**Small vegetation-mapping satellite, with its launch adapter, stand and hand-pushed trolley**

**Who needs it, and why**
- Crop and forest services need fresh pictures of all land every two days.
- The launch team needs to move, lift and protect the satellite until launch.

**In orbit**
- From 820 km, map a strip at least 2,000 km wide.
- Directly below, resolve 100 m in visible light and 200 m in shortwave infrared.
- Supply 130 W at 28 V while imaging over the day side.
- Turn 90° about any axis within 2 minutes, even after one actuator has failed.
- Work for five years in vacuum.
- Carry four guests: particle telescope, radiation monitor, aircraft-signal receiver and fibre-optic experiment.

**Launch**
- Satellite: 140 kg, within 1.0 x 1.0 x 1.3 m in flight.
- Launcher interface: 937 ring, 945 mm outside.
- Loads: 7 g along and 5 g across, together.
- Leave at 0.2 to 0.6 m/s, tumbling at no more than 0.5°/s.
- Electrically dead while attached; awake once released.

**On the ground**
- Whole stack: at most 420 kg, 1.9 m square and 3.0 m high.
- Pushed by hand on clean-room floors; must not tip on a 10° slope.
- Must stand steady, and take up 30 mm of uneven floor.
- One crane hook lifts satellite, protection and adapter: 1,850 N.
- Cells and optics must be protected, and the cells must stay visible.

**Business**
- One a year. A premium product: reliability comes before cost.
- The maker is a small precision metal and electronics workshop.
- No moulds or dies can be paid for by one unit, and the lathe is a small one.

---

## What the strip and the launch ask for

A 2,000 km strip spans 18° at the Earth's centre. From 820 km that is a 96° field of view.

At launch, 140 kg gives 140 x 9.81 x 7 = 9.6 kN along and 6.9 kN across. I take the centre of mass half a metre above the separation joint. At the joint's 176 mm mean radius, the most loaded side then asks for a clamp of 9.6 + 2 x 6.9 x 0.5 / 0.176 = 49 kN.

## Choices that set the layout

| Question | Chosen | Rejected, and why |
|---|---|---|
| 96° field | Three telescopes, 34° apart | One telescope of 110 mm focal length needs a line image of 2 x 110 x tan 48° = 244 mm; the detectors are 76 mm long |
| Structure | Inner panels in an H carry the units | Units on the outer panels must be unwired to open the body |
| Power | Fixed cells on three sides and a raised top panel | Folding wings add hinges and a release; one side facing the Sun already gives 144 W |
| Turning | Four reaction wheels in a pyramid | Three square to each other lose an axis with one failure |
| Separation | Clamp band with one release | Several separate releases must fire together |

The body is about 740 x 764 x 845 mm. The H's two walls stand at x = -110 and 140. The imager has the bay on one side; wheels and computer have the other. Radios, battery and most guests sit between or beside the walls.

## Three telescopes on one bench

Each telescope covers 34.6°, so three at 34° steps cover 102.6° with a small overlap. Over 110 mm, one field is 2 x 110 x tan 17.3° = 68.5 mm long. With 6,000 visible pixels on it, one covers 68.5 / 6,000 / 110 x 820 km = 85 m. The infrared line has 3 x 1,024 pixels, or 166 m each.

The curved mirrors, the housings and the bench are aluminium, so they expand together. Each long mirror stands on three pads joined to it by one narrow neck; the screws bend the foot, not the face. Titanium bipods hold the bench off its wall.

Two star trackers look 70° apart. Their baffles are laid out to keep out the Sun from 35°, so it should blind only one.

## Sixteen cells in a string

The battery line is held at up to 29 V. Regulator, diode and wires add 1.5 V, so a string must give 30.5 V. An aged cell at 80 °C gives 2.33 x 0.97 - 52 x 0.0065 = 1.92 V. Fifteen give 28.8 V and fail; sixteen give 30.7 V, only 0.2 V to spare. Three degrees more would use that up, so the hottest cell and the 1.5 V must be worked out first.

Each side panel has nine columns of 18 cells. The lower 16 of each column form a string, and the two top rows form a tenth. Ten strings give 10 x 0.5 A x 28.75 V = 144 W.

## Wheels that survive one failure

The wheel axes lean 30° from the wall's normal. The flywheel's 110 mm stainless rim holds 0.95 N m s at 6,000 rpm, and the web brings it to 1.0. Rim stress is only 8,000 x (628 x 0.05)² = 8 MPa.

With one wheel lost, the weakest axis keeps half a wheel: 15 mN m and 0.5 N m s. For a body of about 15 kg m², 90° takes some 80 s. The motor drives directly, and two 608 bearings carry the shaft in sealed nitrogen. Magnetic rods unload the wheels.

## Holding on, then letting go

Fourteen wedge shoes squeeze two 15° lips. A band tension of 10 kN gives 2π x 10 / (2 x tan 20.7°) = 83 kN at a friction of 0.1. The shoes cover only 280° of the lips, which leaves 83 x 280 / 360 = 65 kN against the 49 asked for; a tension of 8 kN would leave 52, barely enough. That is for an even tension. The same friction along the lips could lower it to 10 x e^(-0.1 x 2.44 / sin 15°) = 3.9 kN at the shoes beside the hinge, where about 7.5 is needed. So the band must be tapped all round while it is tensioned, and its strain measured there.

The M8 rod carries 10,000 / 36.6 = 273 MPa. The lugs tip by about 2.9°, so the ball seat at each end of the rod has room for 3.4°: the rod's hole is 12 mm wide, and the lug is milled 0.3 mm back in two places where the release's circlip would otherwise touch it at 2.6°. Between them the circlip keeps its play of 0.5 mm, and a pin in a slot keeps the release from turning.

Four spring plungers start at about 120 N and end near 50 N after 20 mm. Their 6.8 J give sqrt(2 x 6.8 / 140) = 0.31 m/s. Their uneven bearings put the push at (-10, -7) mm, within about 1 mm of the estimated centre of mass. Two guide pins, not opposite, let the satellite seat one way only.

## Rolling, levelling and lifting

The frame is 1,200 mm square, of 80 mm tube. Four 150 mm castors with foot brakes stand at its corners and four 80 mm ones on outriggers. Four M20 jacks then hold it steady. An even share is 372 x 9.81 / 4 = 912 N, which needs about 3 N m at the handwheel.

The satellite hangs from the lifting cross on four M8 rods, which lead through the raised panel's posts into the H. With the eye off-centre, the two arms on one side carry 939 N at 197 mm. Beside the eye's hole they share a section of about 62 x 15 mm, which sees 80 MPa.

## Making one, without moulds or dies

| Pieces | Material | Process and its demand |
|---|---|---|
| Trolley frame | Stainless 304 | Sawn tube and laser-cut plate, welded |
| Stand rings, lifting plate | Aluminium 6061-T6 | Laser-cut; the rings' edges broken |
| Adapter foot, collar, knee ring | Aluminium 6061-T6 | Routed from plate, as they exceed the lathe |
| Adapter cone | Aluminium 5052-H32 | Spun over a simple former, 3 mm, with a rounded knee; its 936 mm exceed the lathe, so an outside spinner must quote |
| Separation rings, band, shoes | Aluminium 7075-T6 | Routed or milled; inside corners suit the cutter |
| Panel skins | Aluminium 6061-T6 | Laser-cut, bonded to 18 mm honeycomb |
| Housings, bench | Aluminium 6061-T6 | Milled; a housing's mirror seats all from one end |
| Bench bipods | Titanium grade 2 | Milled |
| Wheel bases and covers | Aluminium 6061-T6 | Turned |
| Flywheels, shafts | Stainless 303 | Turned; shaft seats ground |
| Cable liners, tracker hood | PA12 | Powder-printed |
| Clear covers, guard | Acrylic | Laser-cut, bonded |
| Cell films; bus bars | PET; copper | Laser-cut |

Radios, battery, detectors, mirrors, cells, motors, castors, tracker caps and the release are bought, as the winch and wheel chocks must be.

## Wires and waking up

Cables cross the H through lined windows near the top. Each side panel unplugs at its back and has a service loop, so it can be held ajar. Two separation switches in series join battery and bus only after release; a broken wire leaves the bus dead. A plug on the Earth face isolates the battery.

## Order of work

1. Weld the trolley; build the stand and adapter.
2. Bond the panels; test wheels, telescopes and computer on the bench.
3. Equip the walls, join the H and bolt it to the bottom board.
4. Fit wheels, computer, imager and roof, with a cap on each star tracker, then close the Earth face and the solar panels.
5. Add covers and lifting gear, lower the satellite over the guide pins and tension the band.
6. Fit the aerials under the bottom board.

## Check against the brief

| Target | Verdict |
|---|---|
| 2,000 km strip | Met: 102.6° against 96° |
| 100 m and 200 m | Met by geometry, 85 and 166 m; sharpness to be tested |
| 130 W while imaging | Met when new, with the Sun up to 25° off the orbit's plane on the raised panel's side: 144 x cos 25° + 57 x sin 25° = 155 W. On the other side, 130 W leaves nothing to spare; aged cells to be tested |
| 90° in 2 minutes, one failure | About 80 s; to be tested |
| Five years | To be tested, above all bearing grease and films |
| Four guests | Met |
| 140 kg | Estimated; to be weighed |
| Flight envelope | Met: 790 x 868 x 1,164 mm |
| Launcher ring | Met in diameter: 945 mm outside; the launcher's grip on the foot's lip is to be tested |
| 7 g and 5 g | To be tested |
| 0.2 to 0.6 m/s | 0.31 m/s; to be tested |
| 0.5°/s | About 0.2°/s; to be tested with the real springs |
| Dead until release, then awake | Met for the bus on battery power, if both switches work; 0.6 mA still feeds the regulators' controls, and the buyer must say whether that counts as dead |
| 420 kg stack | Estimated at 372 kg |
| 1.9 m square, 3.0 m high | Met: 1.66 m with castors swung out, 2.65 m on raised jacks |
| Pushed by hand | About 60 N by estimate; to be tested |
| 10° slope | Met by estimate: tips at about 24° even on the main castors alone |
| 30 mm of floor | Met: 53 mm; steadiness on the jacks is to be tested |
| 1,850 N lift | Missed by estimate: the masses come to about 1,890 N, 2% over the brief's load. About 4 kg must come off, or the buyer must allow the excess. The lifting cross would see 80 x 1,890 / 1,850 = 82 MPa against a yield of 240, enough even if the eye's hole doubles it. The load must be weighed first, and the rest of the path tested with a proof load to match |
| Protection, visible cells | Met: clear covers, guard and slit covers, and a push-on cap on each star tracker, whose baffle would otherwise stand open under the guard. The caps are taken off before flight |
| Cost | Not costed |

Weak spots, which stay open:

- No shoe bears on the 50° of lip beside the band's hinge. Tests at 10 kN must show that the bare lip stays shut, that the lugs, which tip up to 2.3° at 8 kN and so about 2.3 x 10 / 8 = 2.9° at 10, stay within the 3.4° of their ball seats, and that the crush pads stop the band. It holds (10 / 8)² = 1.6 times the strain energy that it would at 8 kN, so the pads crush at 900 x (10 / 8)² = 1,400 N instead of 900.
- With the Sun in the orbit's plane, the side panels average about 113 W over an orbit. Loads must drop on the night side.
- New, cool cells leave about a fifth of their power unused. The panels' backs must stay free of blankets.
- The separation switches are in series, so one that fails to close leaves the satellite dead in orbit. A second pair in series, wired across the first, must cure that and still keep it safely off at launch; it isn't in the model yet.
- On a 10° slope the trolley pulls with 372 x 9.81 x sin 10° = 634 N, too much for people to hold. A self-braking hand winch for 2.5 kN must come with it; anchored uphill, it holds the trolley by the tow lugs for as long as that is on the slope. Whenever it stops there, a rubber chock below each of the two lower main castors must be the second hold. Neither winch nor chocks are in the model yet. The foot brakes only help: the frame and outriggers leave 200 - 158 = 42 mm above most of their pedals, too little for a foot, so the pedals must be changed for ones within reach. The grip of chocks and brakes is to be tested on the slope.
- The band's crush pads are renewed after every test release.

design.py (build123d, millimetres) builds the pieces and their assembly, and ends with product, the parts list, where each made piece names the folder of its shop programs. Its other words: bodies: what moves as one, the first standing still; joins: how the copies of a body hold; joints: a tree, each at 0 in the pose drawn; stops: copies that meet at the end of a range; followers: pushed along until they touch; rolls: how it runs on the floor; springs: their two ends; cables: drawn only; order: each copy with the way it comes from, and how far; show: about six seconds of the product at work; along: threaded on before the wire is fixed; yearly: how many are made in a year; spec: the ratings, loads, sizes and flows of such a product; drives: what moves each axis. Part 1 of 5:

FILE: design.py
"""A 140 kg vegetation-mapping satellite, on its launch adapter, ring stand and trolley.

The Earth face looks to -y and the zenith face to +y; in flight z is the normal of the orbit.
"""
import math
from collections import defaultdict
from contextlib import contextmanager
from typing import NamedTuple

from build123d import *


# ---------------------------------------------------------------- fasteners
PITCH = {3: 0.5, 4: 0.7, 5: 0.8, 6: 1.0, 8: 1.25, 10: 1.5, 12: 1.75, 16: 2.0, 20: 2.5}
CLEAR = {3: 3.4, 4: 4.5, 5: 5.5, 6: 6.6, 8: 9, 10: 11}
CORE = {3: 2.5, 4: 3.3, 5: 4.2, 6: 5, 8: 6.8, 10: 8.5, 12: 10.2, 16: 14, 20: 17.5}
CAP_HEAD = {3: (5.5, 2.5), 4: (7, 3), 5: (8.5, 4), 6: (10, 5), 10: (16, 8)}  # across, key
HEXAGON = {6: (10, 4, 5.2), 8: (13, 5.3, 6.8), 10: (16, 6.4, 8.4), 16: (24, 10, 14.8)}  # flats, bolt head, nut
EYE_BOLT = {10: (25, 45, 45, 17), 16: (35, 63, 62, 27)}  # DIN 580: collar and eye, ring, height, thread
WASHER, SUNK_HEAD = {6: (12, 6.4, 1.6), 8: (16, 8.4, 1.6), 10: (20, 10.5, 2)}, 2.24  # ISO 7089; an ISO 10642 head, in diameters
RIVET_D, RIVET_HOLE, DOWEL_SLIP = 4, 4.1, 0.01
EDGE_BREAK = 0.4  # the chamfer on cut edges that a hand meets

# ---------------------------------------------------------------- trolley
FRAME, TUBE, TUBE_WALL, TUBE_R = 1200, 80, 3, 6
LOW_Z, HIGH_Z = 240, 640  # axes of the lower and the upper frame
RAIL_Y = (FRAME - TUBE) / 2
LOW_TOP, LOW_UNDER, HIGH_TOP = LOW_Z + TUBE / 2, LOW_Z - TUBE / 2, HIGH_Z + TUBE / 2
LEG = HIGH_Z - LOW_Z - TUBE
BRACE_CUT = 310  # from the frame's inner corner to a brace's axis
OUTRIGGER, HANGER_AT = 205, 162
HANGER_TOP, HANGER_FOOT, CHEEK_T, HANGER_PLAY = (80, 91, 8), (64, 81, 16), 5, 0.5
HANGER_SCREWS, NUT_PLATE = [(x, y) for x in (-24, 24) for y in (-24, 24)], (64, 64, 10)
POCKET, POCKET_AT = (160, 60, 100), 232  # fork-lift pockets
STAND_PAD, STAND_BOLT_R, STAND_BOLT_HALF = (200, 180, 8), 460, 50
TOW_LUG, TOW_HOLE, TOW_HOLE_IN = (76, 155, 10), 26, 36
PUSH_HANDLE, PUSH_HANDLE_AT = (125, 44, 12, 20), 250  # span, stand-off, rod, bend radius
NAME_PLATE = (176, 76, 1)
BOSS_D, BOSS_H, EYE_AT, STUD_AT = 32, 18, 390, 190
CASTOR_PLATE, CASTOR_STEM, CASTOR_HEADING = (70, 16), 12, 135


class Castor(NamedTuple):
    wheel: float
    width: float
    height: float
    trail: float
    crown: float


MAIN_CASTOR = Castor(150, 40, LOW_UNDER - CASTOR_PLATE[1], 50, 76)
SMALL_CASTOR = Castor(80, 30, 108, 30, 56)
BRAKE_PEDAL = (130, 4, 4)  # reach from the stem's axis, thickness, height above the wheel; it swings clear of a raised jack's foot
JACK_AT, JACK_OUT, JACK_THREAD, JACK_ROD = -400, 27, 20, 330
JACK_BLOCK, JACK_BOSS_R, JACK_PAD_T = (88, 8, 64), 19, 10
JACK_SCREWS = [(x, z) for x in (-35, 35) for z in (-20, 20)]
JACK_CLEAR, JACK_FOOT_D, JACK_FOOT_H, JACK_FOOT_THREAD = 12, 70, 46, 22
JACK_UP = LOW_Z - JACK_BLOCK[2] / 2 - JACK_CLEAR - JACK_FOOT_H
JACK_TURN = 360 / PITCH[JACK_THREAD]  # degrees a millimetre
HANDWHEEL_D, HANDWHEEL_HUB, HANDWHEEL_TURNS = 140, 30, (235, 100, 290, 310)
JACK_TOP = JACK_CLEAR + JACK_FOOT_H - JACK_FOOT_THREAD + 1 + JACK_ROD
JACK_DOWN = JACK_TOP - HANDWHEEL_HUB - LOW_Z - JACK_BLOCK[2] / 2  # it lifts the wheels 53 off the floor

# ---------------------------------------------------------------- ring stand
STAND_Z, RING_T = HIGH_TOP + STAND_PAD[2], 15
BASE_RING, TOP_RING, SEAT_RING, SEAT_T, SEAT_ROUND = (1000, 720), (1010, 820), (1010, 850), 20, 8
POST_D, POST_H, POST_R, POSTS = 50, 172, 445, 8
TOP_RING_Z = STAND_Z + RING_T + POST_H
ADAPTER_Z = TOP_RING_Z + RING_T + SEAT_T
ADAPTER_BOLT_R, ADAPTER_BOLTS = 464, 8

# ---------------------------------------------------------------- launch adapter
FOOT_R, FOOT_BORE_R, FOOT_LIP, FOOT_H, FOOT_LEG, FOOT_SHIM = 472.5, 458, 14, 60, 4, 0.08  # 937 launcher ring
CONE_R, CONE_Z, CONE_SLOPE, CONE_T, CONE_TOP, CONE_BORE, CONE_BEND = 468, ADAPTER_Z + 32, 44, 3, 1168, 360, 12
CONE_SIN, CONE_COS = math.sin(math.radians(CONE_SLOPE)), math.cos(math.radians(CONE_SLOPE))
STATION = 17.5  # the first of eight double rows of holes up the cone
RIVET_STEP = 360 / 64
CONE_RIVETS = [(STATION + RIVET_STEP * (k + 0.5), 33) for k in range(64)] + [(STATION + RIVET_STEP * k, 13) for k in range(64) if k % 8 in (2, 3, 4, 5, 6)]  # bearing, slant
CONE_ROWS = [(STATION + 45 * k + side, 68 + 26 * n) for k in range(8) for side in (-3.1, 3.1) for n in range(6) if k % 2 == 0 or n in (0, 4, 5)]
CONE_ROW_D, CONE_VENT_D, CONE_VENTS = 6, 14, [(85 + 90 * k, 142) for k in range(4)]
PLUG_BEARINGS, PLUG_SLANT, PLUG_RIVETS = [STATION + 45 + 90 * k for k in range(4)], 112, (-8, 14)
PLUG_BRACKET, PLUG_BRACKET_W, PLUG_BRACKET_T, PLUG_HEIGHT, PLUG_D = [(-25, 58), (-25, 0), (25, 0)], 58, 3, 38, 20
PLUG_THREAD, PLUG_FLAT, PLUG_PLAY, JAM_NUT = 20, 9.3, 0.25, (26, 4)  # MIL-DTL-38999 jam-nut receptacle, shell 11: M20 x 1 with a flat
CLIP_SLANT, CLIPS, CLIP_EYE, CLIP_RIVET = 232, 16, 8, 12
CLIP_BEARINGS = [STATION + 360 * (k + 0.5) / CLIPS for k in range(CLIPS)]
COLLAR_R, COLLAR_WALL, COLLAR_H, COLLAR_FLANGE_R, COLLAR_FLANGE_T = 190, 8, 64, 226, 10
COLLAR_DECK_R, COLLAR_DECK_T, COLLAR_BOLT_R, COLLAR_BOLTS = 100, 20, 204, 24
COLLAR_TOP, COLLAR_PORT_D, COLLAR_PORT_Z = CONE_TOP + COLLAR_H, 10, 24
NUT_RING_R, NUT_RING_H = 192, 26  # the ring frame in the cone's knee
KNEE_SCREWS = [(STATION + 7.5 * (k + 0.5), 313) for k in range(48)]

# ---------------------------------------------------------------- separation joint
SEP_Z, SEP_R, SEP_WALL, LIP_R, LIP_T, LIP_SLOPE = 1265, 172, 5, 180, 4, 15
SEP_BOLT_R, LOWER_BOLT_R, SEP_BOLTS, SEP_FLANGE_T = 155, 161, 24, 10  # the lower ring's screws stand close to its wall: 4 kN each at 1.25 x the launch load
LOWER_BORE_R, UPPER_BORE_R, PILOT_R, PILOT_H, PILOT_PLAY, PILOT_LEAD = 145, 105, 171, 3, 0.15, 1
BAND_R, BAND_T, BAND_H, BAND_RIB_R, BAND_GAP, BAND_OPEN = 188, 12, 30, 205, 8, 10  # each half swings open by so many degrees
BAND_BEARING, BAND_RIB_W, BAND_RIBS = 135, 8, [4.5 + 7 * k for k in range(-9, 11)]
LUG_T, LUG_Y, TENSION_Y, TENSION_D, RELEASE_NOSE = 16, 228, 214, 8, 4
# The preload of 10 kN tips each lug by up to 2.9 degrees; a ball seat at each end of the rod lets it tip by 3.4.
ROD_HOLE, NOSE_D, NOSE_HOLE, NOSE_SEAT, KEEPER_PLAY = 12, 15, 18, 22, 0.5  # the release's ball lies in a 90 degree countersink
BALL_WASHER, BALL_SEAT, BALL_R, BALL_STACK = (17, 8.4), (17, 9.6, 3.5), 12, 5  # DIN 6319 C and D for M8
CIRCLIP = (21, 14.3, 1)  # DIN 471 for a shaft of 15
LUG_RELIEF = (22, 7, 0.3)  # two shallow channels, so far apart, wide and deep, where the circlip dips toward the tipped lug
NOSE_KEY, NOSE_SLOT = (3, 8), (3.2, 5)  # a dowel in a slot of the release's nose holds it while the rod is tensioned; slot: wide, from the lug's face
HINGE_PIN_AT, HINGE_PIN, HINGE_BORE, KNUCKLE_R, HINGE_BEARING = (32, -195), (10, 45), 10.05, 11, BAND_BEARING - 90
TAIL_T, TAIL_Y, TAIL_END, HINGE_RIB, HINGE_JAW = 10, -250, -262, 28, 7.3
TAIL_HOLE, TAIL_HOLE_Y, TAIL_BEVEL = 14.5, TAIL_Y - 0.7, (3, 20)  # room for the swing into the bumper
SHOE_R, SHOE_ROOT, SHOE_ARC, SHOE_BEARINGS, SHOE_SCREW_Z = 174, LIP_R + 1, 20, [8 + 21 * k for k in range(-3, 4)], 10
CATCHER_RIBS, CATCHER_W, CATCHER_T, CATCHER_SCREWS = (BAND_RIBS[4], BAND_RIBS[10], BAND_RIBS[16]), 24, 12, (-40, -62)
CATCHER_RELIEF, HINGE_LEG = (12, 1), 8  # a catcher stands on the collar by the two edges of its relief
GUIDE_D, GUIDE_L, GUIDE_WASHER_T, PULL_SPRING = 10, 65, 2, (3.5, 21, 7, 58)  # spring: wire, outer, coils, free length; 650 N shut, 320 N open
BUMPER, BAND_CRUSH = (24, 20, 14), 3  # honeycomb that crushes at 1400 N and doesn't spring back: 14 J in the 3 degrees that a half may swing on
DECK_R = 128  # circle of the plungers, connectors and switches
PLUNGER_BEARINGS = (25, 137, 205, 295)  # uneven, so that together they push through the satellite's centre of mass
UMBILICAL_BEARINGS, SWITCH_BEARINGS = (90, 270), (60, 240)
UMBILICAL_TURN_R = 110  # under the collar's deck their cables pass inside the plungers' tails
PLUNGER_D, PLUNGER_HEAD, PLUNGER_STROKE, BUSH_H, PUSH_SPRING = 12, (22, 8), 20, 36, (2.2, 18, 14, 102)
SEP_POST_D, SEP_POST_H, SEP_PLUG_TAIL = 26, 60, 14
PEDESTAL, PEDESTAL_BORE, PLUG_SCREW_Y, PLUG_FLANGE_T = (25, 55), 14, 21, 4
GUIDE_PIN_BEARINGS, GUIDE_PIN_D, GUIDE_PIN_FOOT, GUIDE_PIN_PLAY = (165, 335), 12, (12, 22), 0.6  # not opposite, so the satellite seats one way only; foot: spigot, body
GUIDE_PIN_LAND, GUIDE_PIN_NOSE = 13, 18  # above the satellite ring's flange: it is centred before the connectors meet
SPANNER_D = 4.5  # for a hook spanner or a tommy bar

# ---------------------------------------------------------------- satellite structure
BOARD_Z, DECK_Z, ROOF_Z = 1355, 1380, 2180  # under and on the bottom board, under the top panel
SIDE_X, EARTH_Y, ZENITH_Y = 350, -325, 335
CORE_T, SKIN_T, CARBON_T = 18, 0.8, 0.5  # honeycomb panels
PANEL_T, SOLAR_T = CORE_T + 2 * SKIN_T, CORE_T + 2 * CARBON_T
TOP_Z, FRONT_Y = ROOF_Z + PANEL_T, EARTH_Y + PANEL_T
WALL_X, WEB_Y = (-110, 140), 0  # the H of inner panels
WALL_H, WALL_W, WEB_W = ROOF_Z - DECK_Z, ZENITH_Y - FRONT_Y, WALL_X[1] - WALL_X[0] - PANEL_T
MID_Y, MID_Z, WEB_X = (ZENITH_Y + FRONT_Y) / 2, (DECK_Z + ROOF_Z) / 2, sum(WALL_X) / 2
BAR, INSERT_D = 12, 14
UPRIGHT_SCREWS = (1415, 1530, 1680, 1750, 1885, 2025, 2155)
WEB_SCREWS, CROSS_SCREWS, WEB_FEET = UPRIGHT_SCREWS[::3], (-280, -200, 200, 280), (-45, 45)
KEEL_Y = (-77, 77)  # there the walls are bolted through to the satellite ring
KEEL_BOLTS = [(x, y) for x in WALL_X for y in KEEL_Y]
BOARD_FLOOR, BOARD_RIM, RIB, POCKET_R = 4, 10, 5, 8.5
BOARD_RIBS_X, BOARD_RIBS_Y = (-232, WALL_X[0], WEB_X, WALL_X[1], 245), (-215, -108, WEB_Y, 110, 222)
HARNESS_Z, HARNESS_SLOT, HARNESS_Y = 2128, (150, 34), (-150, 170)
LINER_WALL, LINER_RIM, LINER_PLAY, BOARD_PORT_D = 1.5, 3, 0.25, 14  # what keeps cables off cut edges

# ---------------------------------------------------------------- solar panels and their covers
SOLAR_H, SOLAR_SCREW_Z, SOLAR_SCREWS = 846, 411, (-240, 0, 240)
SOLAR_Z = ROOF_Z + PANEL_T / 2 - SOLAR_SCREW_Z
FORE_SPAN, AFT_SPAN = (-410, ZENITH_Y), (-380, ZENITH_Y + SOLAR_T)  # along y, on the +x and the -x side
ZENITH_SPAN = (-SIDE_X, SIDE_X + SOLAR_T)
CELL, CELL_PITCH, CELL_CROP, CELL_T, ROWS, COLUMNS = (79, 40), (79.6, 41.4), 10, 0.5, 18, 9
CELLS = 16  # in series in each column, to suit the 28 V bus; the two rows above them are wired as a tenth string
INTERCONNECTS, INTERCONNECT_W, INTERCONNECT_PITCH = 3, 12, 24
FILM_T, FILM_MARGIN, TOP_CELLS, TOP_STRINGS = 0.3, 12, 8, 8
BUS_BAR, BUS_PAD = (2, 0.3), (56, 6)  # the bar that joins a panel's strings: spine, thickness; its pad at each string
BUS_GAP = 1  # a side panel's pads stand so far clear of the cells
FILM_RISE, FEED_SLEEVE, LEAD_D = 12, (6, 4), 2  # an array's leads are AWG 16
BUS_LUG, BUS_LUG_X, CANOPY_LUG_X = (8, 8), -3 * CELL_PITCH[0], 1.5 * CELL_PITCH[0]  # a bar's solder lug: across, and how far beyond the cells; it lies over its lead's sleeve
STRING_END, TOP_STRING_END = (((count - 1) * CELL_PITCH[1] + CELL[1]) / 2 for count in (ROWS, TOP_CELLS))
COLUMNS_X, FOLDED_ROWS = [(k - (COLUMNS - 1) / 2) * CELL_PITCH[0] for k in range(COLUMNS)], ROWS - CELLS
COLUMN_Y, FOLDED_Y = -FOLDED_ROWS / 2 * CELL_PITCH[1], CELLS / 2 * CELL_PITCH[1]  # the middle of a column's string, and of the tenth
# Insulated flat leads lie under the cells, flush in slots of the film: from each column to the plus bar, and from the tenth string to the minus bar
CELL_LAP, PAD_LAP, SLOT_PLAY = 10, 3, 0.25  # their bared ends lie so far under a cell and under a bar's pad
RIBBON_SPAN = (STRING_END - FOLDED_ROWS * CELL_PITCH[1] - CELL_LAP, STRING_END + BUS_GAP + PAD_LAP)
RETURN_SPAN, RETURN_X, RETURN_W = (-RIBBON_SPAN[1], CELLS * CELL_PITCH[1] - STRING_END + CELL_LAP), COLUMNS_X[0] + INTERCONNECT_PITCH / 2, 6
SOLAR_FEEDS = [(BUS_LUG_X, FILM_RISE + side * (STRING_END + BUS_LUG[1])) for side in (-1, 1)]
CANOPY_BARS_X = [side * TOP_STRINGS / 4 * CELL_PITCH[0] for side in (-1, 1)]  # its minus and its plus bar; a link bar puts the two halves in series
CANOPY_FEEDS = [(x + CANOPY_LUG_X, TOP_STRING_END + BUS_LUG[1]) for x in CANOPY_BARS_X]
CLAMP_FEEDS = [(-4 * CELL_PITCH[0] - 20, FILM_RISE + side * (STRING_END + FILM_MARGIN + 8)) for side in (-1, 1)]  # for the leads of the fore panel's diode
PANEL_PLUG, PANEL_PLUG_STEP, PANEL_PLUG_Y, SERVICE_LOOP = (36, 22, 12), 48, HARNESS_Z - SOLAR_Z, 190  # each array unplugs at its panel's back, with a loop to hold that ajar
STAND_OFF, COVER, COVER_RIB, COVER_RIBS_X, COVER_RIBS_Z = 16, (724, 846, 6), 30, (-192, 192), (-420, -142, 158, 420)
HALVING_PLAY = 1  # where ribs cross; it takes up the scatter of the sheet's thickness
COVER_LUG_R, THUMB_STEM = 23, 36  # the knobs stand clear above the ribs
HANDLE_AT, HANDLE_SPAN, HANDLE_PAD = (278, 72), 100, (48, 3)
CANOPY_X, CANOPY_Y, CANOPY_Z = (-405, 275), (-325, 290), 2385
CANOPY_POST_D, CANOPY_POSTS = 16, [(x, y) for x in WALL_X for y in CROSS_SCREWS[1:3]]
GUARD_X, GUARD_Y, GUARD_Z, GUARD_T = (-418, 390), (-480, 420), (2218, 2428), 5
GUARD_SLOT, GUARD_SLOT_IN, GUARD_SLOT_Z = (135, 40), 115, 42
GUARD_FOOT, GUARD_FEET = (50, GUARD_Z[0] - SOLAR_Z - COVER[1] / 2), (-150, 150)  # they stand on the covers
GUARD_RIM, GUARD_RIBS_X, GUARD_RIBS_Y = 20, (-265, 0, 265), (-300, 0, 300)  # walls and ribs stand so far above the lid
LID_Z = GUARD_Z[1] - GUARD_T
CANOPY_BOLT, CANOPY_SPIGOT = (22, 19, 35), (14, GUARD_T + 0.5)  # head, flats, thread's length; the spigot passes the guard's lid
LIFT_ROD, LIFT_SPACER, LIFT_TUBE, LIFT_ARM, LIFT_T = 180, 55, (20, 10), 50, 15
CANOPY_BOLT_TOP, LIFT_THREAD = LID_Z - CANOPY_Z - SOLAR_T + CANOPY_SPIGOT[1], 16
LIFT_AT = (-10, 3)
PANEL_STUD, POST_STUD = 30, 31  # lengths of their M6 threads

# ---------------------------------------------------------------- Earth face
EARTH_X = (WALL_X[0] - PANEL_T / 2, SIDE_X)
RADIATOR_X, RADIATOR_Z, RADIATOR_T = (-345, -102), (DECK_Z + 2, 2192), 4
FRAME_X, FRAME_BAR = (-SIDE_X, EARTH_X[0]), (20, 16)  # the frame behind the radiator's other three edges: its upright, its sill
RADIATOR_TOP_SCREWS, RADIATOR_SILL_SCREWS = [(x, 2186) for x in (-338, -205, -150)], [(x, DECK_Z + 8) for x in (-338, -205, -150)]
RADIATOR_EDGE_SCREWS, SILL_SCREWS = [(-338, z) for z in (1590, 1790, 1990)], [(x, EARTH_Y + 7) for x in (-315, -232, -135)]
SLIT_X, SLITS_Z = -265, (1476, 1782, 2088)
SLIT_W, SLITS = 40, [(-298, 192), (0, 150), (298, 192)]  # from the middle one, length; under the covers
SLIT_COVER, MID_COVER_H, SLIT_SCREWS = (80, 228, 2), 210, [(x, z) for x in (-30, 30) for z in (-84, 84)]
SLIT_PATCH = (52, 92, 1)
REFLECTOR_AT, REFLECTOR_D, REFLECTOR_H, REFLECTOR_LID = (WALL_X[1], 1955), 115, 24, 2
REFLECTOR_SCREWS, REFLECTOR_LID_SCREWS = ([(48 * math.cos(math.radians(a)), 48 * math.sin(math.radians(a))) for a in range(start, 360, 120)] for start in (0, 60))
PATCHES_AT, PATCH, PATCH_SCREWS = [(262, 1786), (262, 1584)], (122, 120, 8), [(0, -32), (0, 32)]
PADS_AT, PAD = [(0, 2141), (240, 2060), (271, 1685), (0, 1447)], (30, 42, 2)
WELL_AT, WELL_FLANGE, WELL_BOX, WELL_WALL, WELL_FLOOR = (205, 1450), (112, 128, 3), (72, 104, 30), 3, 10
WELL_SCREWS, WELL_PLUGS = [(x, z) for x in (-48, 48) for z in (-40, 40)], (-22, 22)
HORN_AT, HORN_NECK = (284, 1436), 30  # its M8 neck carries the feed through the panel
SMA_JACK, SMA_PLUG = (6.35, 0.706, 8), (8, 6, 16)  # SMA, 1/4-36 UNS: across, pitch, length; the plug's flats, depth, length
ROOF_EDGE_X = (-20, 110, 240)  # the screws between the aircraft antenna's brackets
VANE_X, VANE_Z, VANE_W, VANE_Y, VANE_T = (-85, 45, 175, 305), 2260, 16, -375, 5  # aircraft signal antenna
VANE = [(-150, -330), (-150, -452), (-25, -452), (-25, -425), (0, -425), (0, -458), (110, -458), (110, -432), (135, -432), (135, -465), (235, -465), (320, -385), (320, -330)]
DIODE_BOARD, DIODE_AT, TERMINAL_STRIP, TERMINAL_Z = (36, 122, 2), (-386, 1910), (22, 56, 3), 1470
BOOM_X, BOOM_Y, BOOM_W, BOOM_H, AERIAL_Z = 5, (-420, -268), 64, 90, 1308
BOOM_SCREWS, AERIAL_SCREWS, GPS_SCREWS = [(-20, -280), (20, -280)], [(0, -35), (0, 35)], [(-26, 0), (26, 0)]
GPS_X, GPS_Y, GPS_BRACKET, GPS_BRACKET_W, GPS_BRACKET_T = (-230, 200), 356, [(0, 0), (62, 0), (62, 80)], 70, 4
GPS_FEET = [(14, -22), (14, 22)]
ZENITH_AERIAL_AT = (90, 266)  # on the roof; it takes commands while the Earth face is turned away

# ---------------------------------------------------------------- imager
# Three mirrors on one axis, the second being the stop: focal length 110, aperture 18, field 34.6 degrees along z.
# A telescope's origin is the vertex of its first and third mirror; the light comes in along y, SCOPE_BIAS off that axis.
MIRRORS = {"Primary": (190, -3.9, 3e-12), "Secondary": (-71.8, 0, 0), "Tertiary": (109, -0.29, 7e-12)}  # radius (hollow if positive), conic, r^6 term
MIRROR_GAP, FOCUS_Y, STOP_D, SCOPE_BIAS, PUPIL_BACK = 38, -92, 11, 11, 69
MIRROR_X, MIRROR_L, MIRROR_T, MIRROR_SCREWS = (1.5, 29.5), 68, 12, [(8, 0), (22, -24), (22, 24)]
MIRROR_DOWELS, MIRROR_DOWEL, STOP_SPIGOT, STOP_STUD = [(9, -22), (9, 22)], (3, 16), (7, 7), 16
MIRROR_SLOT = 4  # the first dowel places a mirror; the second only clocks it, in a slot so long that points at the first
# A long mirror stands on three pads under a thin web, and joins that by one neck: the web bends to the wall, the mirror doesn't.
MIRROR_PAD, MIRROR_WEB, MIRROR_NECK, MIRROR_NECK_X, DOWEL_BOSS = (9, 5.5), 2.5, (10, 20, 2), 18, (7, 0.5)  # boss: across, clear of the wall
MIRROR_THREAD = MIRROR_PAD[1] + MIRROR_WEB
MIRROR_RISE = MIRROR_THREAD + MIRROR_NECK[2]
STOP_VANE, STOP_VANE_T = (19, 15, 112), 1  # a channel round the second mirror: width, depth, length
SCOPE_SIDES, SCOPE_H, SCOPE_WALL, SCOPE_THIN_WALL, SCOPE_CORNER, SCOPE_LID = (-46, 78), 126, 10, 6, 10.3, 3  # its sides run along the line of sight
SCOPE_X, SCOPE_TILT, PUPIL_Y, PUPIL_STEP = SLIT_X + 18, 34, -157, 163
SCOPE_FEET, SCOPE_FACE_SCREW = [(-18, -40), (-18, 40), (6, 0)], 57
SCOPE_DOWELS, SCOPE_DOWEL = [(2, -44), (2, 44)], (4, 30)
SCOPE_SLOT = 5  # the first dowel places a telescope; the second only clocks it, in a slot so long that points at the first
ENTRANCE, EXIT = ((-46, -12), 105), ((12, 30), 80)  # span along x, length
BAFFLE_X, BAFFLE_H, BAFFLE_WALL, FLANGE_T = (-51, -6), 20, 2, 3
MOUNT_X, MOUNT_L, MOUNT_BORE = 6, 96, ((10, 37), 80)
VISIBLE_X, INFRARED_X, FOLD_AT, FOLD_LEG = 21, 27.5, (23, -82), 8  # the two images; the infrared line looks 3.5 degrees aft
FOLD_PIN = (2, 10)
DETECTOR, DETECTOR_SCREWS, DETECTOR_SLOT, SHIM_T = (76, 8), [(0, -44), (0, 44)], (9, 78), 0.5
VISIBLE_W, INFRARED_W = 38, 18  # each detector's flange and shim lap its opening all round
BENCH_Y, BENCH_Z, BENCH_T, BENCH_FLOOR, BENCH_GRID = (-300, 35), (1392, 2168), 22, 4, (3, 7)
BENCH_X = SCOPE_X + SCOPE_SIDES[1]
BIPOD_H, BIPOD_HALF, BIPOD_W = WALL_X[0] - PANEL_T / 2 - BENCH_X - BENCH_T, 50, 14
BIPODS_AT = [(-135, 2105, 0), (-135, 1455, 0), (-272, 1885, 90)]  # y, z, turn
BLANKET, BLANKET_AT = (220, 720, 1), (-185, 1770)
MAST_Y, MAST_W, MAST_T, MAST_Z, MAST_REACH, MAST_SCREWS = -5, 70, 12, (2100, 2255), 75, [(-20, 2120), (20, 2120)]
TABLE, TABLE_T = [(-244, -40), (-169, -40), (-132, 80), (-132, 130), (-262, 130), (-276, 76)], 10  # it carries the heads out toward the roof's edges
TABLE_SCREWS, TABLE_TOP = [(x, MAST_Y + y) for x in (-230, -198) for y in (-24, 24)], MAST_Z[1] + TABLE_T
# Nothing of the satellite lies within 23 degrees of a boresight. The heads look 70 degrees apart and each bears the Sun from 35 on, so it blinds one at most.
TRACKERS_AT, TRACKER, TRACKER_AXIS, TRACKER_SCREWS = [(-238, 95, 160), (-170, 105, 90)], (40, 44, 66), 45, [(0, -27), (0, 27)]
TRACKER_BAFFLE, TRACKER_THREAD = (40, 76, 110), (30, 1.5, 12)  # neck, mouth, length; M30 x 1.5 and its length
TRACKER_CAP = (12, 2)  # its skirt's length on the baffle's straight band, its wall
BAFFLE_VANES, BAFFLE_BORES, BAFFLE_VANE, BAFFLE_BAND = 7, (32, 56), (8, 1, 0.2), 15  # knife-edge vanes: first and last bore; depth, thickness, land
HOOD_FOOT, HOOD_RIM, HOOD_H, HOOD_WALL = (-346, -64, -76, 50), (-402, -64, -88, 112), 158, 2
HOOD_TABS, HOOD_TAB = [(-310, -97, 90), (-200, -97, 90), (-323, 38, 180), (-43, 38, 180)], (32, 20, 4)  # screw, bearing of its wall
HOOD_SCREWS, HOOD_PORT, HOOD_PORT_SIZE = [tab[:2] for tab in HOOD_TABS], (-255, -59), (110, 22)

# ---------------------------------------------------------------- reaction wheels
WHEELS_AT, WHEEL_CANT, WHEEL_DECK = [(-165, 1530, 0), (175, 1520, 180), (175, 1755, 90), (175, 1990, 270)], 30, 168
WHEEL_BRACKET_W, WHEEL_BRACKET_T, WHEEL_TOE, WHEEL_LOW = 152, 4, 32, -76
WHEEL_HIGH = (WHEEL_LOW + WHEEL_DECK * math.cos(math.radians(WHEEL_CANT)), WHEEL_DECK * math.sin(math.radians(WHEEL_CANT)))
WHEEL_BRACKET = [(WHEEL_LOW - WHEEL_TOE, 0), (WHEEL_LOW, 0), WHEEL_HIGH, (WHEEL_HIGH[0], 0), (WHEEL_HIGH[0] + WHEEL_TOE + 4, 0)]
WHEEL_FEET = [(x, y) for x in (WHEEL_BRACKET[0][0] + 9, WHEEL_BRACKET[-1][0] - 9) for y in (-60, 60)]
WHEEL_D, WHEEL_BORE, WHEEL_WALL, WHEEL_FLANGE_T, WHEEL_BASE_T, WHEEL_SCREW_R = 148, 124, 2, 4, 8, 69
SPIGOT_TOP, SEAL_Z, SEAL_CORD, SHELF_D, SHELF_Z, COLUMN_D, COLUMN_TOP = 15, 11.5, 2, 68, 19, 50, 46
BEARING, BEARINGS_Z, STATOR, STATOR_Z, ROTOR_D, SHAFT_D = (8, 22, 7), (8, 42), (36, 20, 22), 19.7, 19, 10  # 608 bearings
BEARING_CLAMP, CLAMP_SCREW_R, CLAMP_PINCH, FOOT_WASHER = (34, 19.4, 1.5), 14.2, 0.1, (12, 4.3, 1)  # they fix the lower bearing's two rings
LEAD_R, LEAD_HOLE, LEAD_SLEEVE = 15, 4.2, (4, 3)  # the motor's leads rise from the stator's end through a sleeve in the cap
CAP_TOP, CAP_SCREW_R, DRIVER, DRIVER_SCREW_R, FEED_R = 53, 21.5, (116, 52), 30, 45
FLYWHEEL, FLYWHEEL_TOP, FLYWHEEL_WEB, FLYWHEEL_HUB, SPOKES, BALANCE_HOLES = (110, 90, 24), 60, 4, (18, 7), 6, 24
BEARING_PRESS, BEARING_SLIP, SEAT_PLAY, PURGE_RING = 0.008, 0.01, 0.02, (8, 4.2, 1)  # on the diameter; the press is k5
COVER_EAVE, COVER_PEAK, WHEEL_RPM, WHEEL_TORQUE = 66, 78, 6000, 0.03

# ---------------------------------------------------------------- computer and power unit
PCB_T = 1.6
COMPUTER_AT, CASE, CASE_BASE, CASE_SIDE_T, CASE_END_T, CASE_LID_T = (-148, 1895), (248, 300, 175), (284, 8), 14, 8, 3
CASE_FEET = [(x, y) for x in (-135, 135) for y in (-130, 0, 130)]
CASE_POSTS, CASE_END_SCREWS = [(x, y) for x in (-117, 117) for y in (-120, 120)], (30, 145)
CARD, CARD_TONGUE, CARD_SLOT = (233, 160), (62, 7), (8, 7)  # 6U Eurocard
SLOTS_Y = [30 * k - 105 for k in range(8)]
CARDS_Y = [y + (CARD_SLOT[0] - PCB_T) / 2 for y in SLOTS_Y]  # wedge locks press each card on its slot's wall, which takes its heat
CARD_TOP, WEDGE_LOCK = CARD_TONGUE[1] + CARD[1], (6.35, 150, CARD_SLOT[0] - PCB_T)
STIFFENER = (216, 8, 10)  # along a card's free edge; it is also its grip
STIFFENER_SCREWS = [(x, CARD_TOP - STIFFENER[1] / 2) for x in (-96, -32, 32, 96)]
BACKPLANE, BACKPLANE_SCREWS = (216, 270), [(x, y) for x in (-100, 100) for y in (-127, 127)]
SOCKET, SOCKET_FLOOR = (72, 9, 13), 6
OUTLETS_AT, LOOM_PADS = [(x, z) for x in (70, 0, -70) for z in (60, 120)], [(x, 122) for x in (-78, -48, -15, 15, 48, 78)]
BATTERY_SOCKET, ARRAY_SOCKET, LOOM_SOCKETS = 2, 3, (0, 1, 4, 5)  # each loom has six outlets and five serial ports

# ---------------------------------------------------------------- bought units
UNIT_FLANGE, UNIT_PLUG = (14, 4), (30, 12, 8)
UNITS = {  # length, width, height, grams, what is ordered
    "Imager data unit": (220, 160, 110, 5200, "imager data handling unit 28 V 15 W with compression, 128 Gbit mass memory and three 42 Mbit/s LVDS outputs"),
    "Imager supply": (190, 140, 90, 4200, "imager power supply unit 28 V 45 W"),
    "Readout unit": (130, 62, 100, 1700, "detector readout unit 5 V 5 W"),
    "Particle telescope": (170, 130, 150, 4600, "energetic particle telescope 28 V 6 W"),
    "X band transmitter": (160, 115, 46, 1200, "X-band transmitter 28 V 30 W, 42 Mbit/s LVDS input"),
    "X band coupler": (40, 40, 24, 90, "X-band hybrid coupler with load"),
    "S band transceiver": (170, 130, 60, 1800, "S-band transceiver 28 V 6 W with two antenna ports"),
    "Battery": (260, 180, 85, 5400, "lithium-ion battery 28 V 12 Ah with 10 A fuse, protection and thermistor"),
    "Navigation receiver": (110, 80, 40, 600, "GPS receiver 28 V 1 W"),
    "Aircraft receiver": (170, 120, 60, 2600, "ADS-B receiver 28 V 5 W"),
    "Fibre experiment": (110, 80, 35, 900, "fibre optic experiment 28 V 2 W"),
    "Tracker processor": (110, 100, 45, 700, "star tracker processing unit 28 V 4 W"),
    "Magnetometer": (56, 34, 28, 190, "three-axis fluxgate magnetometer 28 V 0.5 W"),
    "Radiation monitor": (60, 80, 62, 400, "pixel radiation monitor 28 V 2.5 W"),
}
WALL_UNITS = [  # piece, inner panel, side, y, z
    ("Imager data unit", 0, -1, 165, 1955), ("Imager supply", 0, -1, 165, 1720), ("Particle telescope", 0, -1, 165, 1505),
    ("Magnetometer", 0, -1, 290, 1460), ("Magnetometer", 0, -1, 290, 1590),
    ("S band transceiver", 0, 1, -150, 1600), ("S band transceiver", 0, 1, -150, 1900),
    ("Navigation receiver", 0, 1, 170, 1830), ("Navigation receiver", 0, 1, 170, 1990), ("Fibre experiment", 0, 1, 170, 1640),
    ("X band transmitter", 1, -1, -160, 1500), ("X band transmitter", 1, -1, -160, 1720), ("X band transmitter", 1, -1, -160, 1940),
    ("Battery", 1, -1, 170, 1610), ("Aircraft receiver", 1, -1, 170, 1850), ("Tracker processor", 1, -1, 170, 2020), ("X band coupler", 1, -1, -58, 1830),
]
READOUTS_AT, MONITOR_AT, SNOUT = [(-35, 1560), (-35, 1782), (-35, 2004)], (280, 288), (44, 36)
ROD_D, ROD_L, ROD_END, ROD_AXIS, ROD_BLOCK = 24, 320, (14, 12), 20, (64, 6, 32)  # magnetic rods; block: foot, its height, saddle
ROD_CAP_TOP, ROD_CAP_GAP, ROD_CAP_SCREWS = ROD_AXIS + 11, 0.5, (-11.5, 11.5)  # the gap stays open, so the cap's screws squeeze the rod
ROD_SCREWS = [(side * (ROD_L + ROD_END[1]) / 2, y) for side in (-1, 1) for y in (-25, 25)]
RODS_AT, ROOF_PORT, ROOF_PORT_SIZE, AERIAL_PORTS = [(250, 40, 90), (15, 244, 0)], (305, 150), (30, 60), [(70, -262), (-35, 275)]


# ================================================================ places and common features
UP, DOWN, EAST, WEST, NORTH, SOUTH = (0, 0, 1), (0, 0, -1), (1, 0, 0), (-1, 0, 0), (0, 1, 0), (0, -1, 0)
ON, UNDER = (Align.CENTER, Align.CENTER, Align.MIN), (Align.CENTER, Align.CENTER, Align.MAX)
FLIP = Rot(180, 0, 0)


def facing(origin, normal, x=None):
    """A place whose z points along normal."""
    return Plane(origin=origin, z_dir=normal, x_dir=x).location


def spots(place, pattern, height=0):
    return [place * Pos(x, y, height) for x, y in pattern]


def polar(r, bearing):
    return r * math.cos(math.radians(bearing)), r * math.sin(math.radians(bearing))


def ring_of(r, count, start=0):
    return [polar(r, start + 360 * k / count) for k in range(count)]


def radial(r, bearing, z):
    """A place on a cylinder about z, looking outward."""
    return Rot(0, 0, bearing) * facing((r, 0, z), EAST, DOWN)


def on_cone(bearing, slant, lift=0):
    """A place on the adapter's skin, slant above its lower edge; x points down the slope."""
    return Rot(0, 0, bearing) * Pos(CONE_R - slant * CONE_COS, 0, CONE_Z + slant * CONE_SIN) * Rot(0, CONE_SLOPE, 0) * Pos(0, 0, lift)


def on_wall(wall, side, y, z):
    """A place on an inner panel: x runs level, y upward."""
    return facing((WALL_X[wall] + side * PANEL_T / 2, y, z), (side, 0, 0), (0, side, 0))


def on_earth_face(x, z, lift=0):
    return facing((x, EARTH_Y - lift, z), SOUTH, EAST)


def middle(span):
    return (span[0] + span[1]) / 2


def length(span):
    return span[1] - span[0]


def holes(places, d, depth):
    """Holes down the z of each place."""
    with Locations(*places):
        Cylinder(d / 2, depth, align=UNDER, mode=Mode.SUBTRACT)


def tapped(places, d, depth):
    """Blind threads, with the core hole three pitches deeper."""
    holes(places, d, depth)
    holes(places, CORE[d], depth + 3 * PITCH[d])


def level(pattern, z):
    return spots(Location(), pattern, z)


def turned(profile):
    """A body of revolution about z from (r, z) corners."""
    with BuildPart() as part:
        with BuildSketch(Plane.XZ):
            Polygon(*profile, align=None)
        revolve(axis=Axis.Z)
    return part.part


def plate(width, height, thickness, corner=0, drilled=()):
    """A flat rectangle standing on z = 0; drilled: (pattern, diameter) pairs."""
    with BuildPart() as part:
        with BuildSketch():
            RectangleRounded(width, height, corner) if corner else Rectangle(width, height)
            for pattern, d in drilled:
                with Locations(*pattern):
                    Circle(d / 2, mode=Mode.SUBTRACT)
        extrude(amount=thickness)
    return part.part


def annulus(outer, inner, thickness, drilled=()):
    with BuildPart() as part:
        with BuildSketch():
            Circle(outer / 2)
            Circle(inner / 2, mode=Mode.SUBTRACT)
            for pattern, d in drilled:
                with Locations(*pattern):
                    Circle(d / 2, mode=Mode.SUBTRACT)
        extrude(amount=thickness)
    return part.part


def corners_at(sketch, points):
    return [sketch.vertices().sort_by_distance((*point, 0))[0] for point in points]


def bent(line, thickness, width):
    """A strip that lies left of the (x, z) line, each bend with an inside radius of one thickness."""
    ways = [(Vector(b) - Vector(a)).normalized() for a, b in zip(line, line[1:])]
    lefts = [Vector(-way.Y, way.X) for way in ways]
    mitres = [lefts[0], *((a + b) / (1 + a.dot(b)) for a, b in zip(lefts, lefts[1:])), lefts[-1]]
    other = [(x + thickness * m.X, z + thickness * m.Y) for (x, z), m in zip(line, mitres)]
    with BuildPart() as part:
        with BuildSketch(Plane.XZ) as side:
            Polygon(*line, *other[::-1], align=None)
            for k in range(1, len(line) - 1):
                inside, outside = (other[k], line[k]) if ways[k - 1].cross(ways[k]).Z > 0 else (line[k], other[k])
                fillet(corners_at(side, [inside]), thickness)
                fillet(corners_at(side, [outside]), 2 * thickness)
        extrude(amount=width / 2, both=True)
    return part.part


def pocket_faces(field):
    """What a cutter of POCKET_R can clear of each face of the field."""
    cleared = []
    for face in field.faces():
        try:
            core = face.outer_wire().offset_2d(-POCKET_R, kind=Kind.INTERSECTION)
            pocket = Face(core.offset_2d(POCKET_R))
        except (RuntimeError, ValueError):  # too narrow for the cutter
            continue
        if 900 < pocket.area < face.area:
            cleared.append(Face(pocket.outer_wire(), face.inner_wires()))
    return cleared


# ---------------------------------------------------------------- where the larger things stand
QUARTERS = [Rot(0, 0, 90 * k) for k in range(4)]
STAND_BOLTS = [((q * Pos(side * STAND_BOLT_HALF, -STAND_BOLT_R)).position.X, (q * Pos(side * STAND_BOLT_HALF, -STAND_BOLT_R)).position.Y) for q in QUARTERS for side in (-1, 1)]
POST_SPOTS, ADAPTER_SPOTS = ring_of(POST_R, POSTS, 180 / POSTS), ring_of(ADAPTER_BOLT_R, ADAPTER_BOLTS)
COLLAR_SPOTS, LOWER_SPOTS, UPPER_SPOTS = ring_of(COLLAR_BOLT_R, COLLAR_BOLTS), ring_of(LOWER_BOLT_R, SEP_BOLTS, 7.5), ring_of(SEP_BOLT_R, SEP_BOLTS, 7.5)
PLUNGER_SPOTS, UMBILICAL_SPOTS, SWITCH_SPOTS = ([polar(DECK_R, a) for a in bearings] for bearings in (PLUNGER_BEARINGS, UMBILICAL_BEARINGS, SWITCH_BEARINGS))
UMBILICAL_PLACES = [Rot(0, 0, a) * Pos(DECK_R, 0) for a in UMBILICAL_BEARINGS]
PLUG_SCREWS, GUIDE_PIN_SPOTS = [(0, -PLUG_SCREW_Y), (0, PLUG_SCREW_Y)], [polar(DECK_R, a) for a in GUIDE_PIN_BEARINGS]
UMBILICAL_SCREWS = [tuple(spot.position)[:2] for place in UMBILICAL_PLACES for spot in spots(place, PLUG_SCREWS)]


def swung(spot, angle):
    """Where a point of the band half lies once that has opened so far."""
    return (Pos(*HINGE_PIN_AT) * Rot(0, 0, -angle) * Pos(-HINGE_PIN_AT[0], -HINGE_PIN_AT[1]) * spot).position


OPEN_RIBS = [swung(Pos(*polar(BAND_RIB_R, a)), BAND_OPEN + BAND_CRUSH / 2) for a in CATCHER_RIBS]
CATCHER_BEARINGS = [round(math.degrees(math.atan2(rib.Y, rib.X))) for rib in OPEN_RIBS]  # each faces a rib of the open band
CATCHERS = [BAND_BEARING + a for a in CATCHER_BEARINGS] + [BAND_BEARING + 180 - a for a in CATCHER_BEARINGS]
BRACKET_RIVETS = [(a, PLUG_SLANT - x) for a in PLUG_BEARINGS for x in PLUG_RIVETS] + [(a, CLIP_SLANT - CLIP_RIVET) for a in CLIP_BEARINGS]
SOLAR_PLACES = {  # the middle of each inner face: x runs level, y upward
    "Fore": facing((SIDE_X, middle(FORE_SPAN), SOLAR_Z), EAST, NORTH),
    "Aft": facing((-SIDE_X, middle(AFT_SPAN), SOLAR_Z), WEST, SOUTH),
    "Zenith": facing((middle(ZENITH_SPAN), ZENITH_Y, SOLAR_Z), NORTH, WEST),
}
SOLAR_FOOT, SOLAR_HEAD = ([(x, side * SOLAR_SCREW_Z) for x in SOLAR_SCREWS] for side in (-1, 1))
SIGHT_PLACES = [Pos(SCOPE_X, PUPIL_Y, SLITS_Z[1] + k * PUPIL_STEP) * Rot(-k * SCOPE_TILT, 0, 0) * Pos(0, -PUPIL_BACK, 0) for k in (-1, 0, 1)]  # each looks along its -y
SCOPE_PLACES = [place * Rot(0, 0, SCOPE_BIAS) for place in SIGHT_PLACES]
FOOT_SPOTS = [facing((SCOPE_SIDES[1], y, z), EAST) for y, z in SCOPE_FEET]
SCOPE_SCREWS = [place * spot for place in SIGHT_PLACES for spot in FOOT_SPOTS]
DOWEL_SPOTS = [facing((SCOPE_SIDES[1], y, z), EAST) for y, z in SCOPE_DOWELS]
SCOPE_PINS = [place * spot for place in SIGHT_PLACES for spot in DOWEL_SPOTS]
BENCH_PLACE = facing((BENCH_X, middle(BENCH_Y), middle(BENCH_Z)), EAST, NORTH)
BIPOD_PLACES = [on_wall(0, -1, y, z) * Rot(0, 0, turn) for y, z, turn in BIPODS_AT]
BIPOD_FEET = [(-BIPOD_HALF, 0), (BIPOD_HALF, 0)]
READOUT_PLACES = [facing((BENCH_X, y, z), WEST, SOUTH) for y, z in READOUTS_AT]
MAST_SPOTS = [facing((BENCH_X, MAST_Y + y, z), WEST) for y, z in MAST_SCREWS]
TRACKER_PLACES = [Pos(x, y, TABLE_TOP) * Rot(0, 0, bearing) for x, y, bearing in TRACKERS_AT]
WHEEL_PLACES = [on_wall(1, 1, y, z) * Rot(0, 0, turn) for y, z, turn in WHEELS_AT]
WHEEL_SEAT = Pos(WHEEL_LOW, 0, 0) * Rot(0, -WHEEL_CANT, 0) * Pos(WHEEL_DECK / 2 - 2, 0, WHEEL_BRACKET_T)
WHEEL_MOUNTS, WHEEL_LID_SCREWS = ring_of(WHEEL_SCREW_R, 3, 90), ring_of(WHEEL_SCREW_R, 3, 30)
CAP_SPOTS, DRIVER_SPOTS, CLAMP_SPOTS = (ring_of(r, 3, 60) for r in (CAP_SCREW_R, DRIVER_SCREW_R, CLAMP_SCREW_R))
COMPUTER_PLACE = on_wall(1, 1, *COMPUTER_AT)
MONITOR_PLACE = Pos(*MONITOR_AT, TOP_Z)
ROD_PLACES = [Pos(x, y, TOP_Z) * Rot(0, 0, turn) for x, y, turn in RODS_AT] + [facing((WEB_X, WEB_Y + PANEL_T / 2, MID_Z), NORTH, UP)]

GPS_PLACES = [facing((x, GPS_Y - GPS_BRACKET[1][0], BOARD_Z), DOWN, NORTH) for x in GPS_X]
ZENITH_AERIAL_PLACE = facing((*ZENITH_AERIAL_AT, TOP_Z), UP, NORTH)
UNIT_PLACES = [(name, wall, on_wall(wall, side, y, z)) for name, wall, side, y, z in WALL_UNITS]
SNOUT_PLACE = next(place for name, _, place in UNIT_PLACES if name == "Particle telescope") * Pos(0, 0, UNITS["Particle telescope"][2] / 2)


def unit_feet(name):
    """Two screws hold a small unit, four a large one."""
    long, wide = UNITS[name][:2]
    x, y = (wide + UNIT_FLANGE[0]) / 2, long / 2 - 10
    return [(-x, 0), (x, 0)] if long < 120 else [(-x, -y), (x, -y), (-x, y), (x, y)]


class Sandwich(NamedTuple):
    """A honeycomb panel: two skins, a core, edge bars and potted inserts."""
    place: Location  # the middle of the first skin's outer face
    size: tuple
    skin: float = SKIN_T
    barred: bool = False
    threaded: list = []  # places of M4 inserts
    plain: list = []  # places of inserts that a screw passes
    windows: list = []  # (place, width, height)
    bore: float = CLEAR[6]
    feeds: list = []  # places of the sleeves that an array's leads pass
    necks: list = []  # places of inserts that an antenna's M8 neck passes

    def flat(self, places):
        return [tuple((self.place.inverse() * place).position)[:2] for place in places]


def lined(size):
    """The window that takes a liner of that clear size."""
    return [side + 2 * (LINER_WALL + LINER_PLAY) for side in size]


def wall_inserts(wall):
    return [spot for name, on, place in UNIT_PLACES if on == wall for spot in spots(place, unit_feet(name))]


def wall_panel(wall, carried, slots):
    return Sandwich(on_wall(wall, 1, MID_Y, MID_Z) * Pos(0, 0, -PANEL_T), (WALL_W, WALL_H), barred=True, threaded=wall_inserts(wall) + carried,
                    plain=[on_wall(wall, 1, WEB_Y, z) for z in WEB_SCREWS], windows=[(on_wall(wall, 1, y, HARNESS_Z), *lined(HARNESS_SLOT)) for y in slots])


EARTH_SCREWS = [on_earth_face(x, z) for x in WALL_X for z in UPRIGHT_SCREWS]
VANE_SCREWS, ROOF_EDGE_SCREWS = ([on_earth_face(x, ROOF_Z + PANEL_T / 2) for x in row] for row in (VANE_X, ROOF_EDGE_X))
CANOPY_CELLS = Pos(middle(CANOPY_X), 0, CANOPY_Z + SOLAR_T)
PANELS = {
    "Imager wall": wall_panel(0, [s for place in BIPOD_PLACES for s in spots(place, BIPOD_FEET)], HARNESS_Y[1:]),
    "Service wall": wall_panel(1, spots(COMPUTER_PLACE, CASE_FEET) + [s for place in WHEEL_PLACES for s in spots(place, WHEEL_FEET)], HARNESS_Y),
    "Web": Sandwich(facing((WEB_X, WEB_Y + PANEL_T / 2, MID_Z), SOUTH, EAST), (WEB_W, WALL_H), barred=True, threaded=spots(ROD_PLACES[2], ROD_SCREWS)),
    "Roof": Sandwich(Pos(0, MID_Y, ROOF_Z), (2 * SIDE_X, WALL_W), barred=True,
                     threaded=[s for place in ROD_PLACES[:2] for s in spots(place, ROD_SCREWS)] + spots(MONITOR_PLACE, unit_feet("Radiation monitor")) + level(HOOD_SCREWS, TOP_Z)
                     + spots(ZENITH_AERIAL_PLACE, GPS_FEET),
                     plain=[Pos(x, y) for x in WALL_X for y in CROSS_SCREWS],
                     windows=[(Pos(BENCH_X - MAST_T / 2, MAST_Y), MAST_T + 8, MAST_W + 10), (Pos(*HOOD_PORT), *lined(HOOD_PORT_SIZE)), (Pos(*ROOF_PORT), *lined(ROOF_PORT_SIZE))]),
    "Earth panel": Sandwich(on_earth_face(middle(EARTH_X), (DECK_Z + TOP_Z) / 2, -PANEL_T), (length(EARTH_X), TOP_Z - DECK_Z),
                            threaded=spots(on_earth_face(*REFLECTOR_AT), REFLECTOR_SCREWS) + [s for at in PATCHES_AT for s in spots(on_earth_face(*at), PATCH_SCREWS)]
                            + spots(on_earth_face(*WELL_AT), WELL_SCREWS),
                            plain=EARTH_SCREWS + VANE_SCREWS + ROOF_EDGE_SCREWS, necks=[on_earth_face(*HORN_AT)],
                            windows=[(on_earth_face(*WELL_AT), WELL_BOX[0] + 1, WELL_BOX[1] + 1), *((on_earth_face(*at), 20, 20) for at in PATCHES_AT)]),
    **{f"{name} panel": Sandwich(SOLAR_PLACES[name], (length(span), SOLAR_H), CARBON_T, plain=spots(SOLAR_PLACES[name], SOLAR_FOOT + SOLAR_HEAD),
                                 feeds=spots(SOLAR_PLACES[name], SOLAR_FEEDS + CLAMP_FEEDS * (name == "Fore")))
       for name, span in (("Fore", FORE_SPAN), ("Aft", AFT_SPAN), ("Zenith", ZENITH_SPAN))},
    "Canopy": Sandwich(Pos(middle(CANOPY_X), middle(CANOPY_Y), CANOPY_Z), (length(CANOPY_X), length(CANOPY_Y)), CARBON_T, plain=level(CANOPY_POSTS, 0), bore=CLEAR[8],
                       feeds=spots(CANOPY_CELLS, CANOPY_FEEDS)),
}


# ================================================================ standard parts
def make_cap_screw(d, long):
    across, key = CAP_HEAD[d]
    with BuildPart() as screw:
        Cylinder(across / 2, d, align=ON)
        Cylinder(d / 2, long, align=UNDER)
        with BuildSketch(Plane.XY.offset(d)):
            RegularPolygon(key / 2, 6, major_radius=False)
        extrude(amount=-0.55 * d, mode=Mode.SUBTRACT)
    return screw.part


def make_hex_bolt(d, long):
    with BuildPart() as bolt:
        with BuildSketch():
            RegularPolygon(HEXAGON[d][0] / 2, 6, major_radius=False)
        extrude(amount=HEXAGON[d][1])
        Cylinder(d / 2, long, align=UNDER)
    return bolt.part


def make_nut(d, height=None):
    with BuildPart() as nut:
        with BuildSketch():
            RegularPolygon(HEXAGON[d][0] / 2, 6, major_radius=False)
            Circle(d / 2, mode=Mode.SUBTRACT)
        extrude(amount=height or HEXAGON[d][2])
    return nut.part


def make_rod(d, long):
    with BuildPart() as rod:
        Cylinder(d / 2, long, align=UNDER)
    return rod.part


def make_dowel(d, long):
    r, lead = d / 2, d / 10
    return turned([(0, 0), (r - lead, 0), (r, lead), (r, long - lead), (r - lead, long), (0, long)])


def make_washer(d):
    return annulus(*WASHER[d])


def make_lock_nut(d):
    with BuildPart() as nut:
        add(make_nut(d))
        with Locations((0, 0, HEXAGON[d][2])):
            add(annulus(1.5 * d, d, 0.3 * d))
    return nut.part


def make_sunk_screw(d, long):
    with BuildPart() as screw:
        add(turned([(0, 0), (SUNK_HEAD * d / 2, 0), (d / 2, (1 - SUNK_HEAD) * d / 2), (d / 2, -long), (0, -long)]))
        with BuildSketch():
            RegularPolygon(d / 3, 6, major_radius=False)
        extrude(amount=-0.4 * d, mode=Mode.SUBTRACT)
    return screw.part


def make_rivet(grip):
    r, head = RIVET_D / 2, 2.4
    return turned([(0, head), (1.8, 1.9), (3.5, 0), (r, 0), (r, -grip), (3.5, -grip), (1.8, -grip - 1.9), (0, -grip - head)])


def make_eye_bolt(d):
    bore, outer, high, long = EYE_BOLT[d]
    with BuildPart() as eye:
        Cone(bore / 2, 0.4 * bore, 0.7 * d, align=ON)
        with Locations(Pos(0, 0, high - outer / 2 - 0.2) * Rot(90, 0, 0)):
            Torus((outer + bore) / 4, (outer - bore) / 4)
        split(bisect_by=Plane.XY)
        Cylinder(d / 2, long, align=UNDER)
    return eye.part


def grommet(hole, wall):
    """Its rim lies on z = 0; a barb springs out behind the wall."""
    r, lip_r, bore = hole / 2, hole / 2 + 2, hole / 2 - 2
    return turned([(bore, 2), (lip_r, 2), (lip_r, 0), (r, 0), (r, -wall), (r + 0.7, -wall), (r - 0.5, -wall - 2), (bore, -wall - 2)])


def make_collar_grommet():
    return grommet(COLLAR_PORT_D, COLLAR_WALL + 0.2)


def make_board_grommet():
    return grommet(BOARD_PORT_D, BOARD_FLOOR)


def coil(spring, fitted):
    wire, outer = spring[:2]
    return annulus(outer, outer - 2 * wire, fitted)


# ================================================================ trolley
def box_tube(width, height, long, mitre=False):
    """Stock tube along x; mitred ends leave the -y side the long one."""
    with BuildPart() as tube:
        with BuildSketch(Plane.YZ):
            RectangleRounded(width, height, TUBE_R)
            RectangleRounded(width - 2 * TUBE_WALL, height - 2 * TUBE_WALL, TUBE_R - TUBE_WALL, mode=Mode.SUBTRACT)
        extrude(amount=long / 2 + mitre * width, both=True)
        if mitre:
            for side in (-1, 1):
                split(bisect_by=Plane((side * long / 2, 0, 0), z_dir=(side, 1, 0)), keep=Keep.BOTTOM)
    return tube.part


def make_frame_rail():
    return box_tube(TUBE, TUBE, 2 * RAIL_Y, mitre=True)


def make_leg():
    return box_tube(TUBE, TUBE, LEG)


def make_brace():
    return box_tube(TUBE, TUBE, BRACE_CUT * math.sqrt(2), mitre=True)


def make_outrigger():
    with BuildPart() as arm:
        add(box_tube(TUBE, TUBE, OUTRIGGER))
        holes(spots(Pos(HANGER_AT - OUTRIGGER / 2, 0), HANGER_SCREWS, TUBE / 2), CLEAR[6], TUBE_WALL)
    return arm.part


def make_nut_plate():
    return plate(*NUT_PLATE, 4, [(HANGER_SCREWS, 6)])


def make_outrigger_cap():
    return plate(TUBE - 2, TUBE - 2, TUBE_WALL, TUBE_R - 1)


def make_fork_pocket():
    return box_tube(*POCKET)


def make_stand_pad():
    y = FRAME / 2 - STAND_PAD[1] / 2 - STAND_BOLT_R
    return plate(*STAND_PAD, 4, [([(-STAND_BOLT_HALF, y), (STAND_BOLT_HALF, y)], CLEAR[10])])


def make_tow_lug():
    return plate(*TOW_LUG, 5, [([(0, TOW_HOLE_IN - TOW_LUG[1] / 2)], TOW_HOLE)])


def make_castor_plate():
    return plate(CASTOR_PLATE[0], *CASTOR_PLATE, 6, [([(0, 0)], CASTOR_STEM)])


def make_hanger_top():
    return plate(*HANGER_TOP, 2, [(HANGER_SCREWS, CLEAR[6])])


def make_hanger_foot():
    return plate(*HANGER_FOOT, drilled=[([(0, 0)], CASTOR_STEM)])


def make_hanger_cheek():
    top, foot, drop = HANGER_TOP[0] / 2, HANGER_FOOT[0] / 2, LOW_TOP - SMALL_CASTOR.height
    with BuildPart() as cheek:
        with BuildSketch():
            Polygon((-foot, 0), (foot, 0), (top, drop - TUBE), (top, drop), (-top, drop), (-top, drop - TUBE), align=None)
        extrude(amount=CHEEK_T)
    return cheek.part
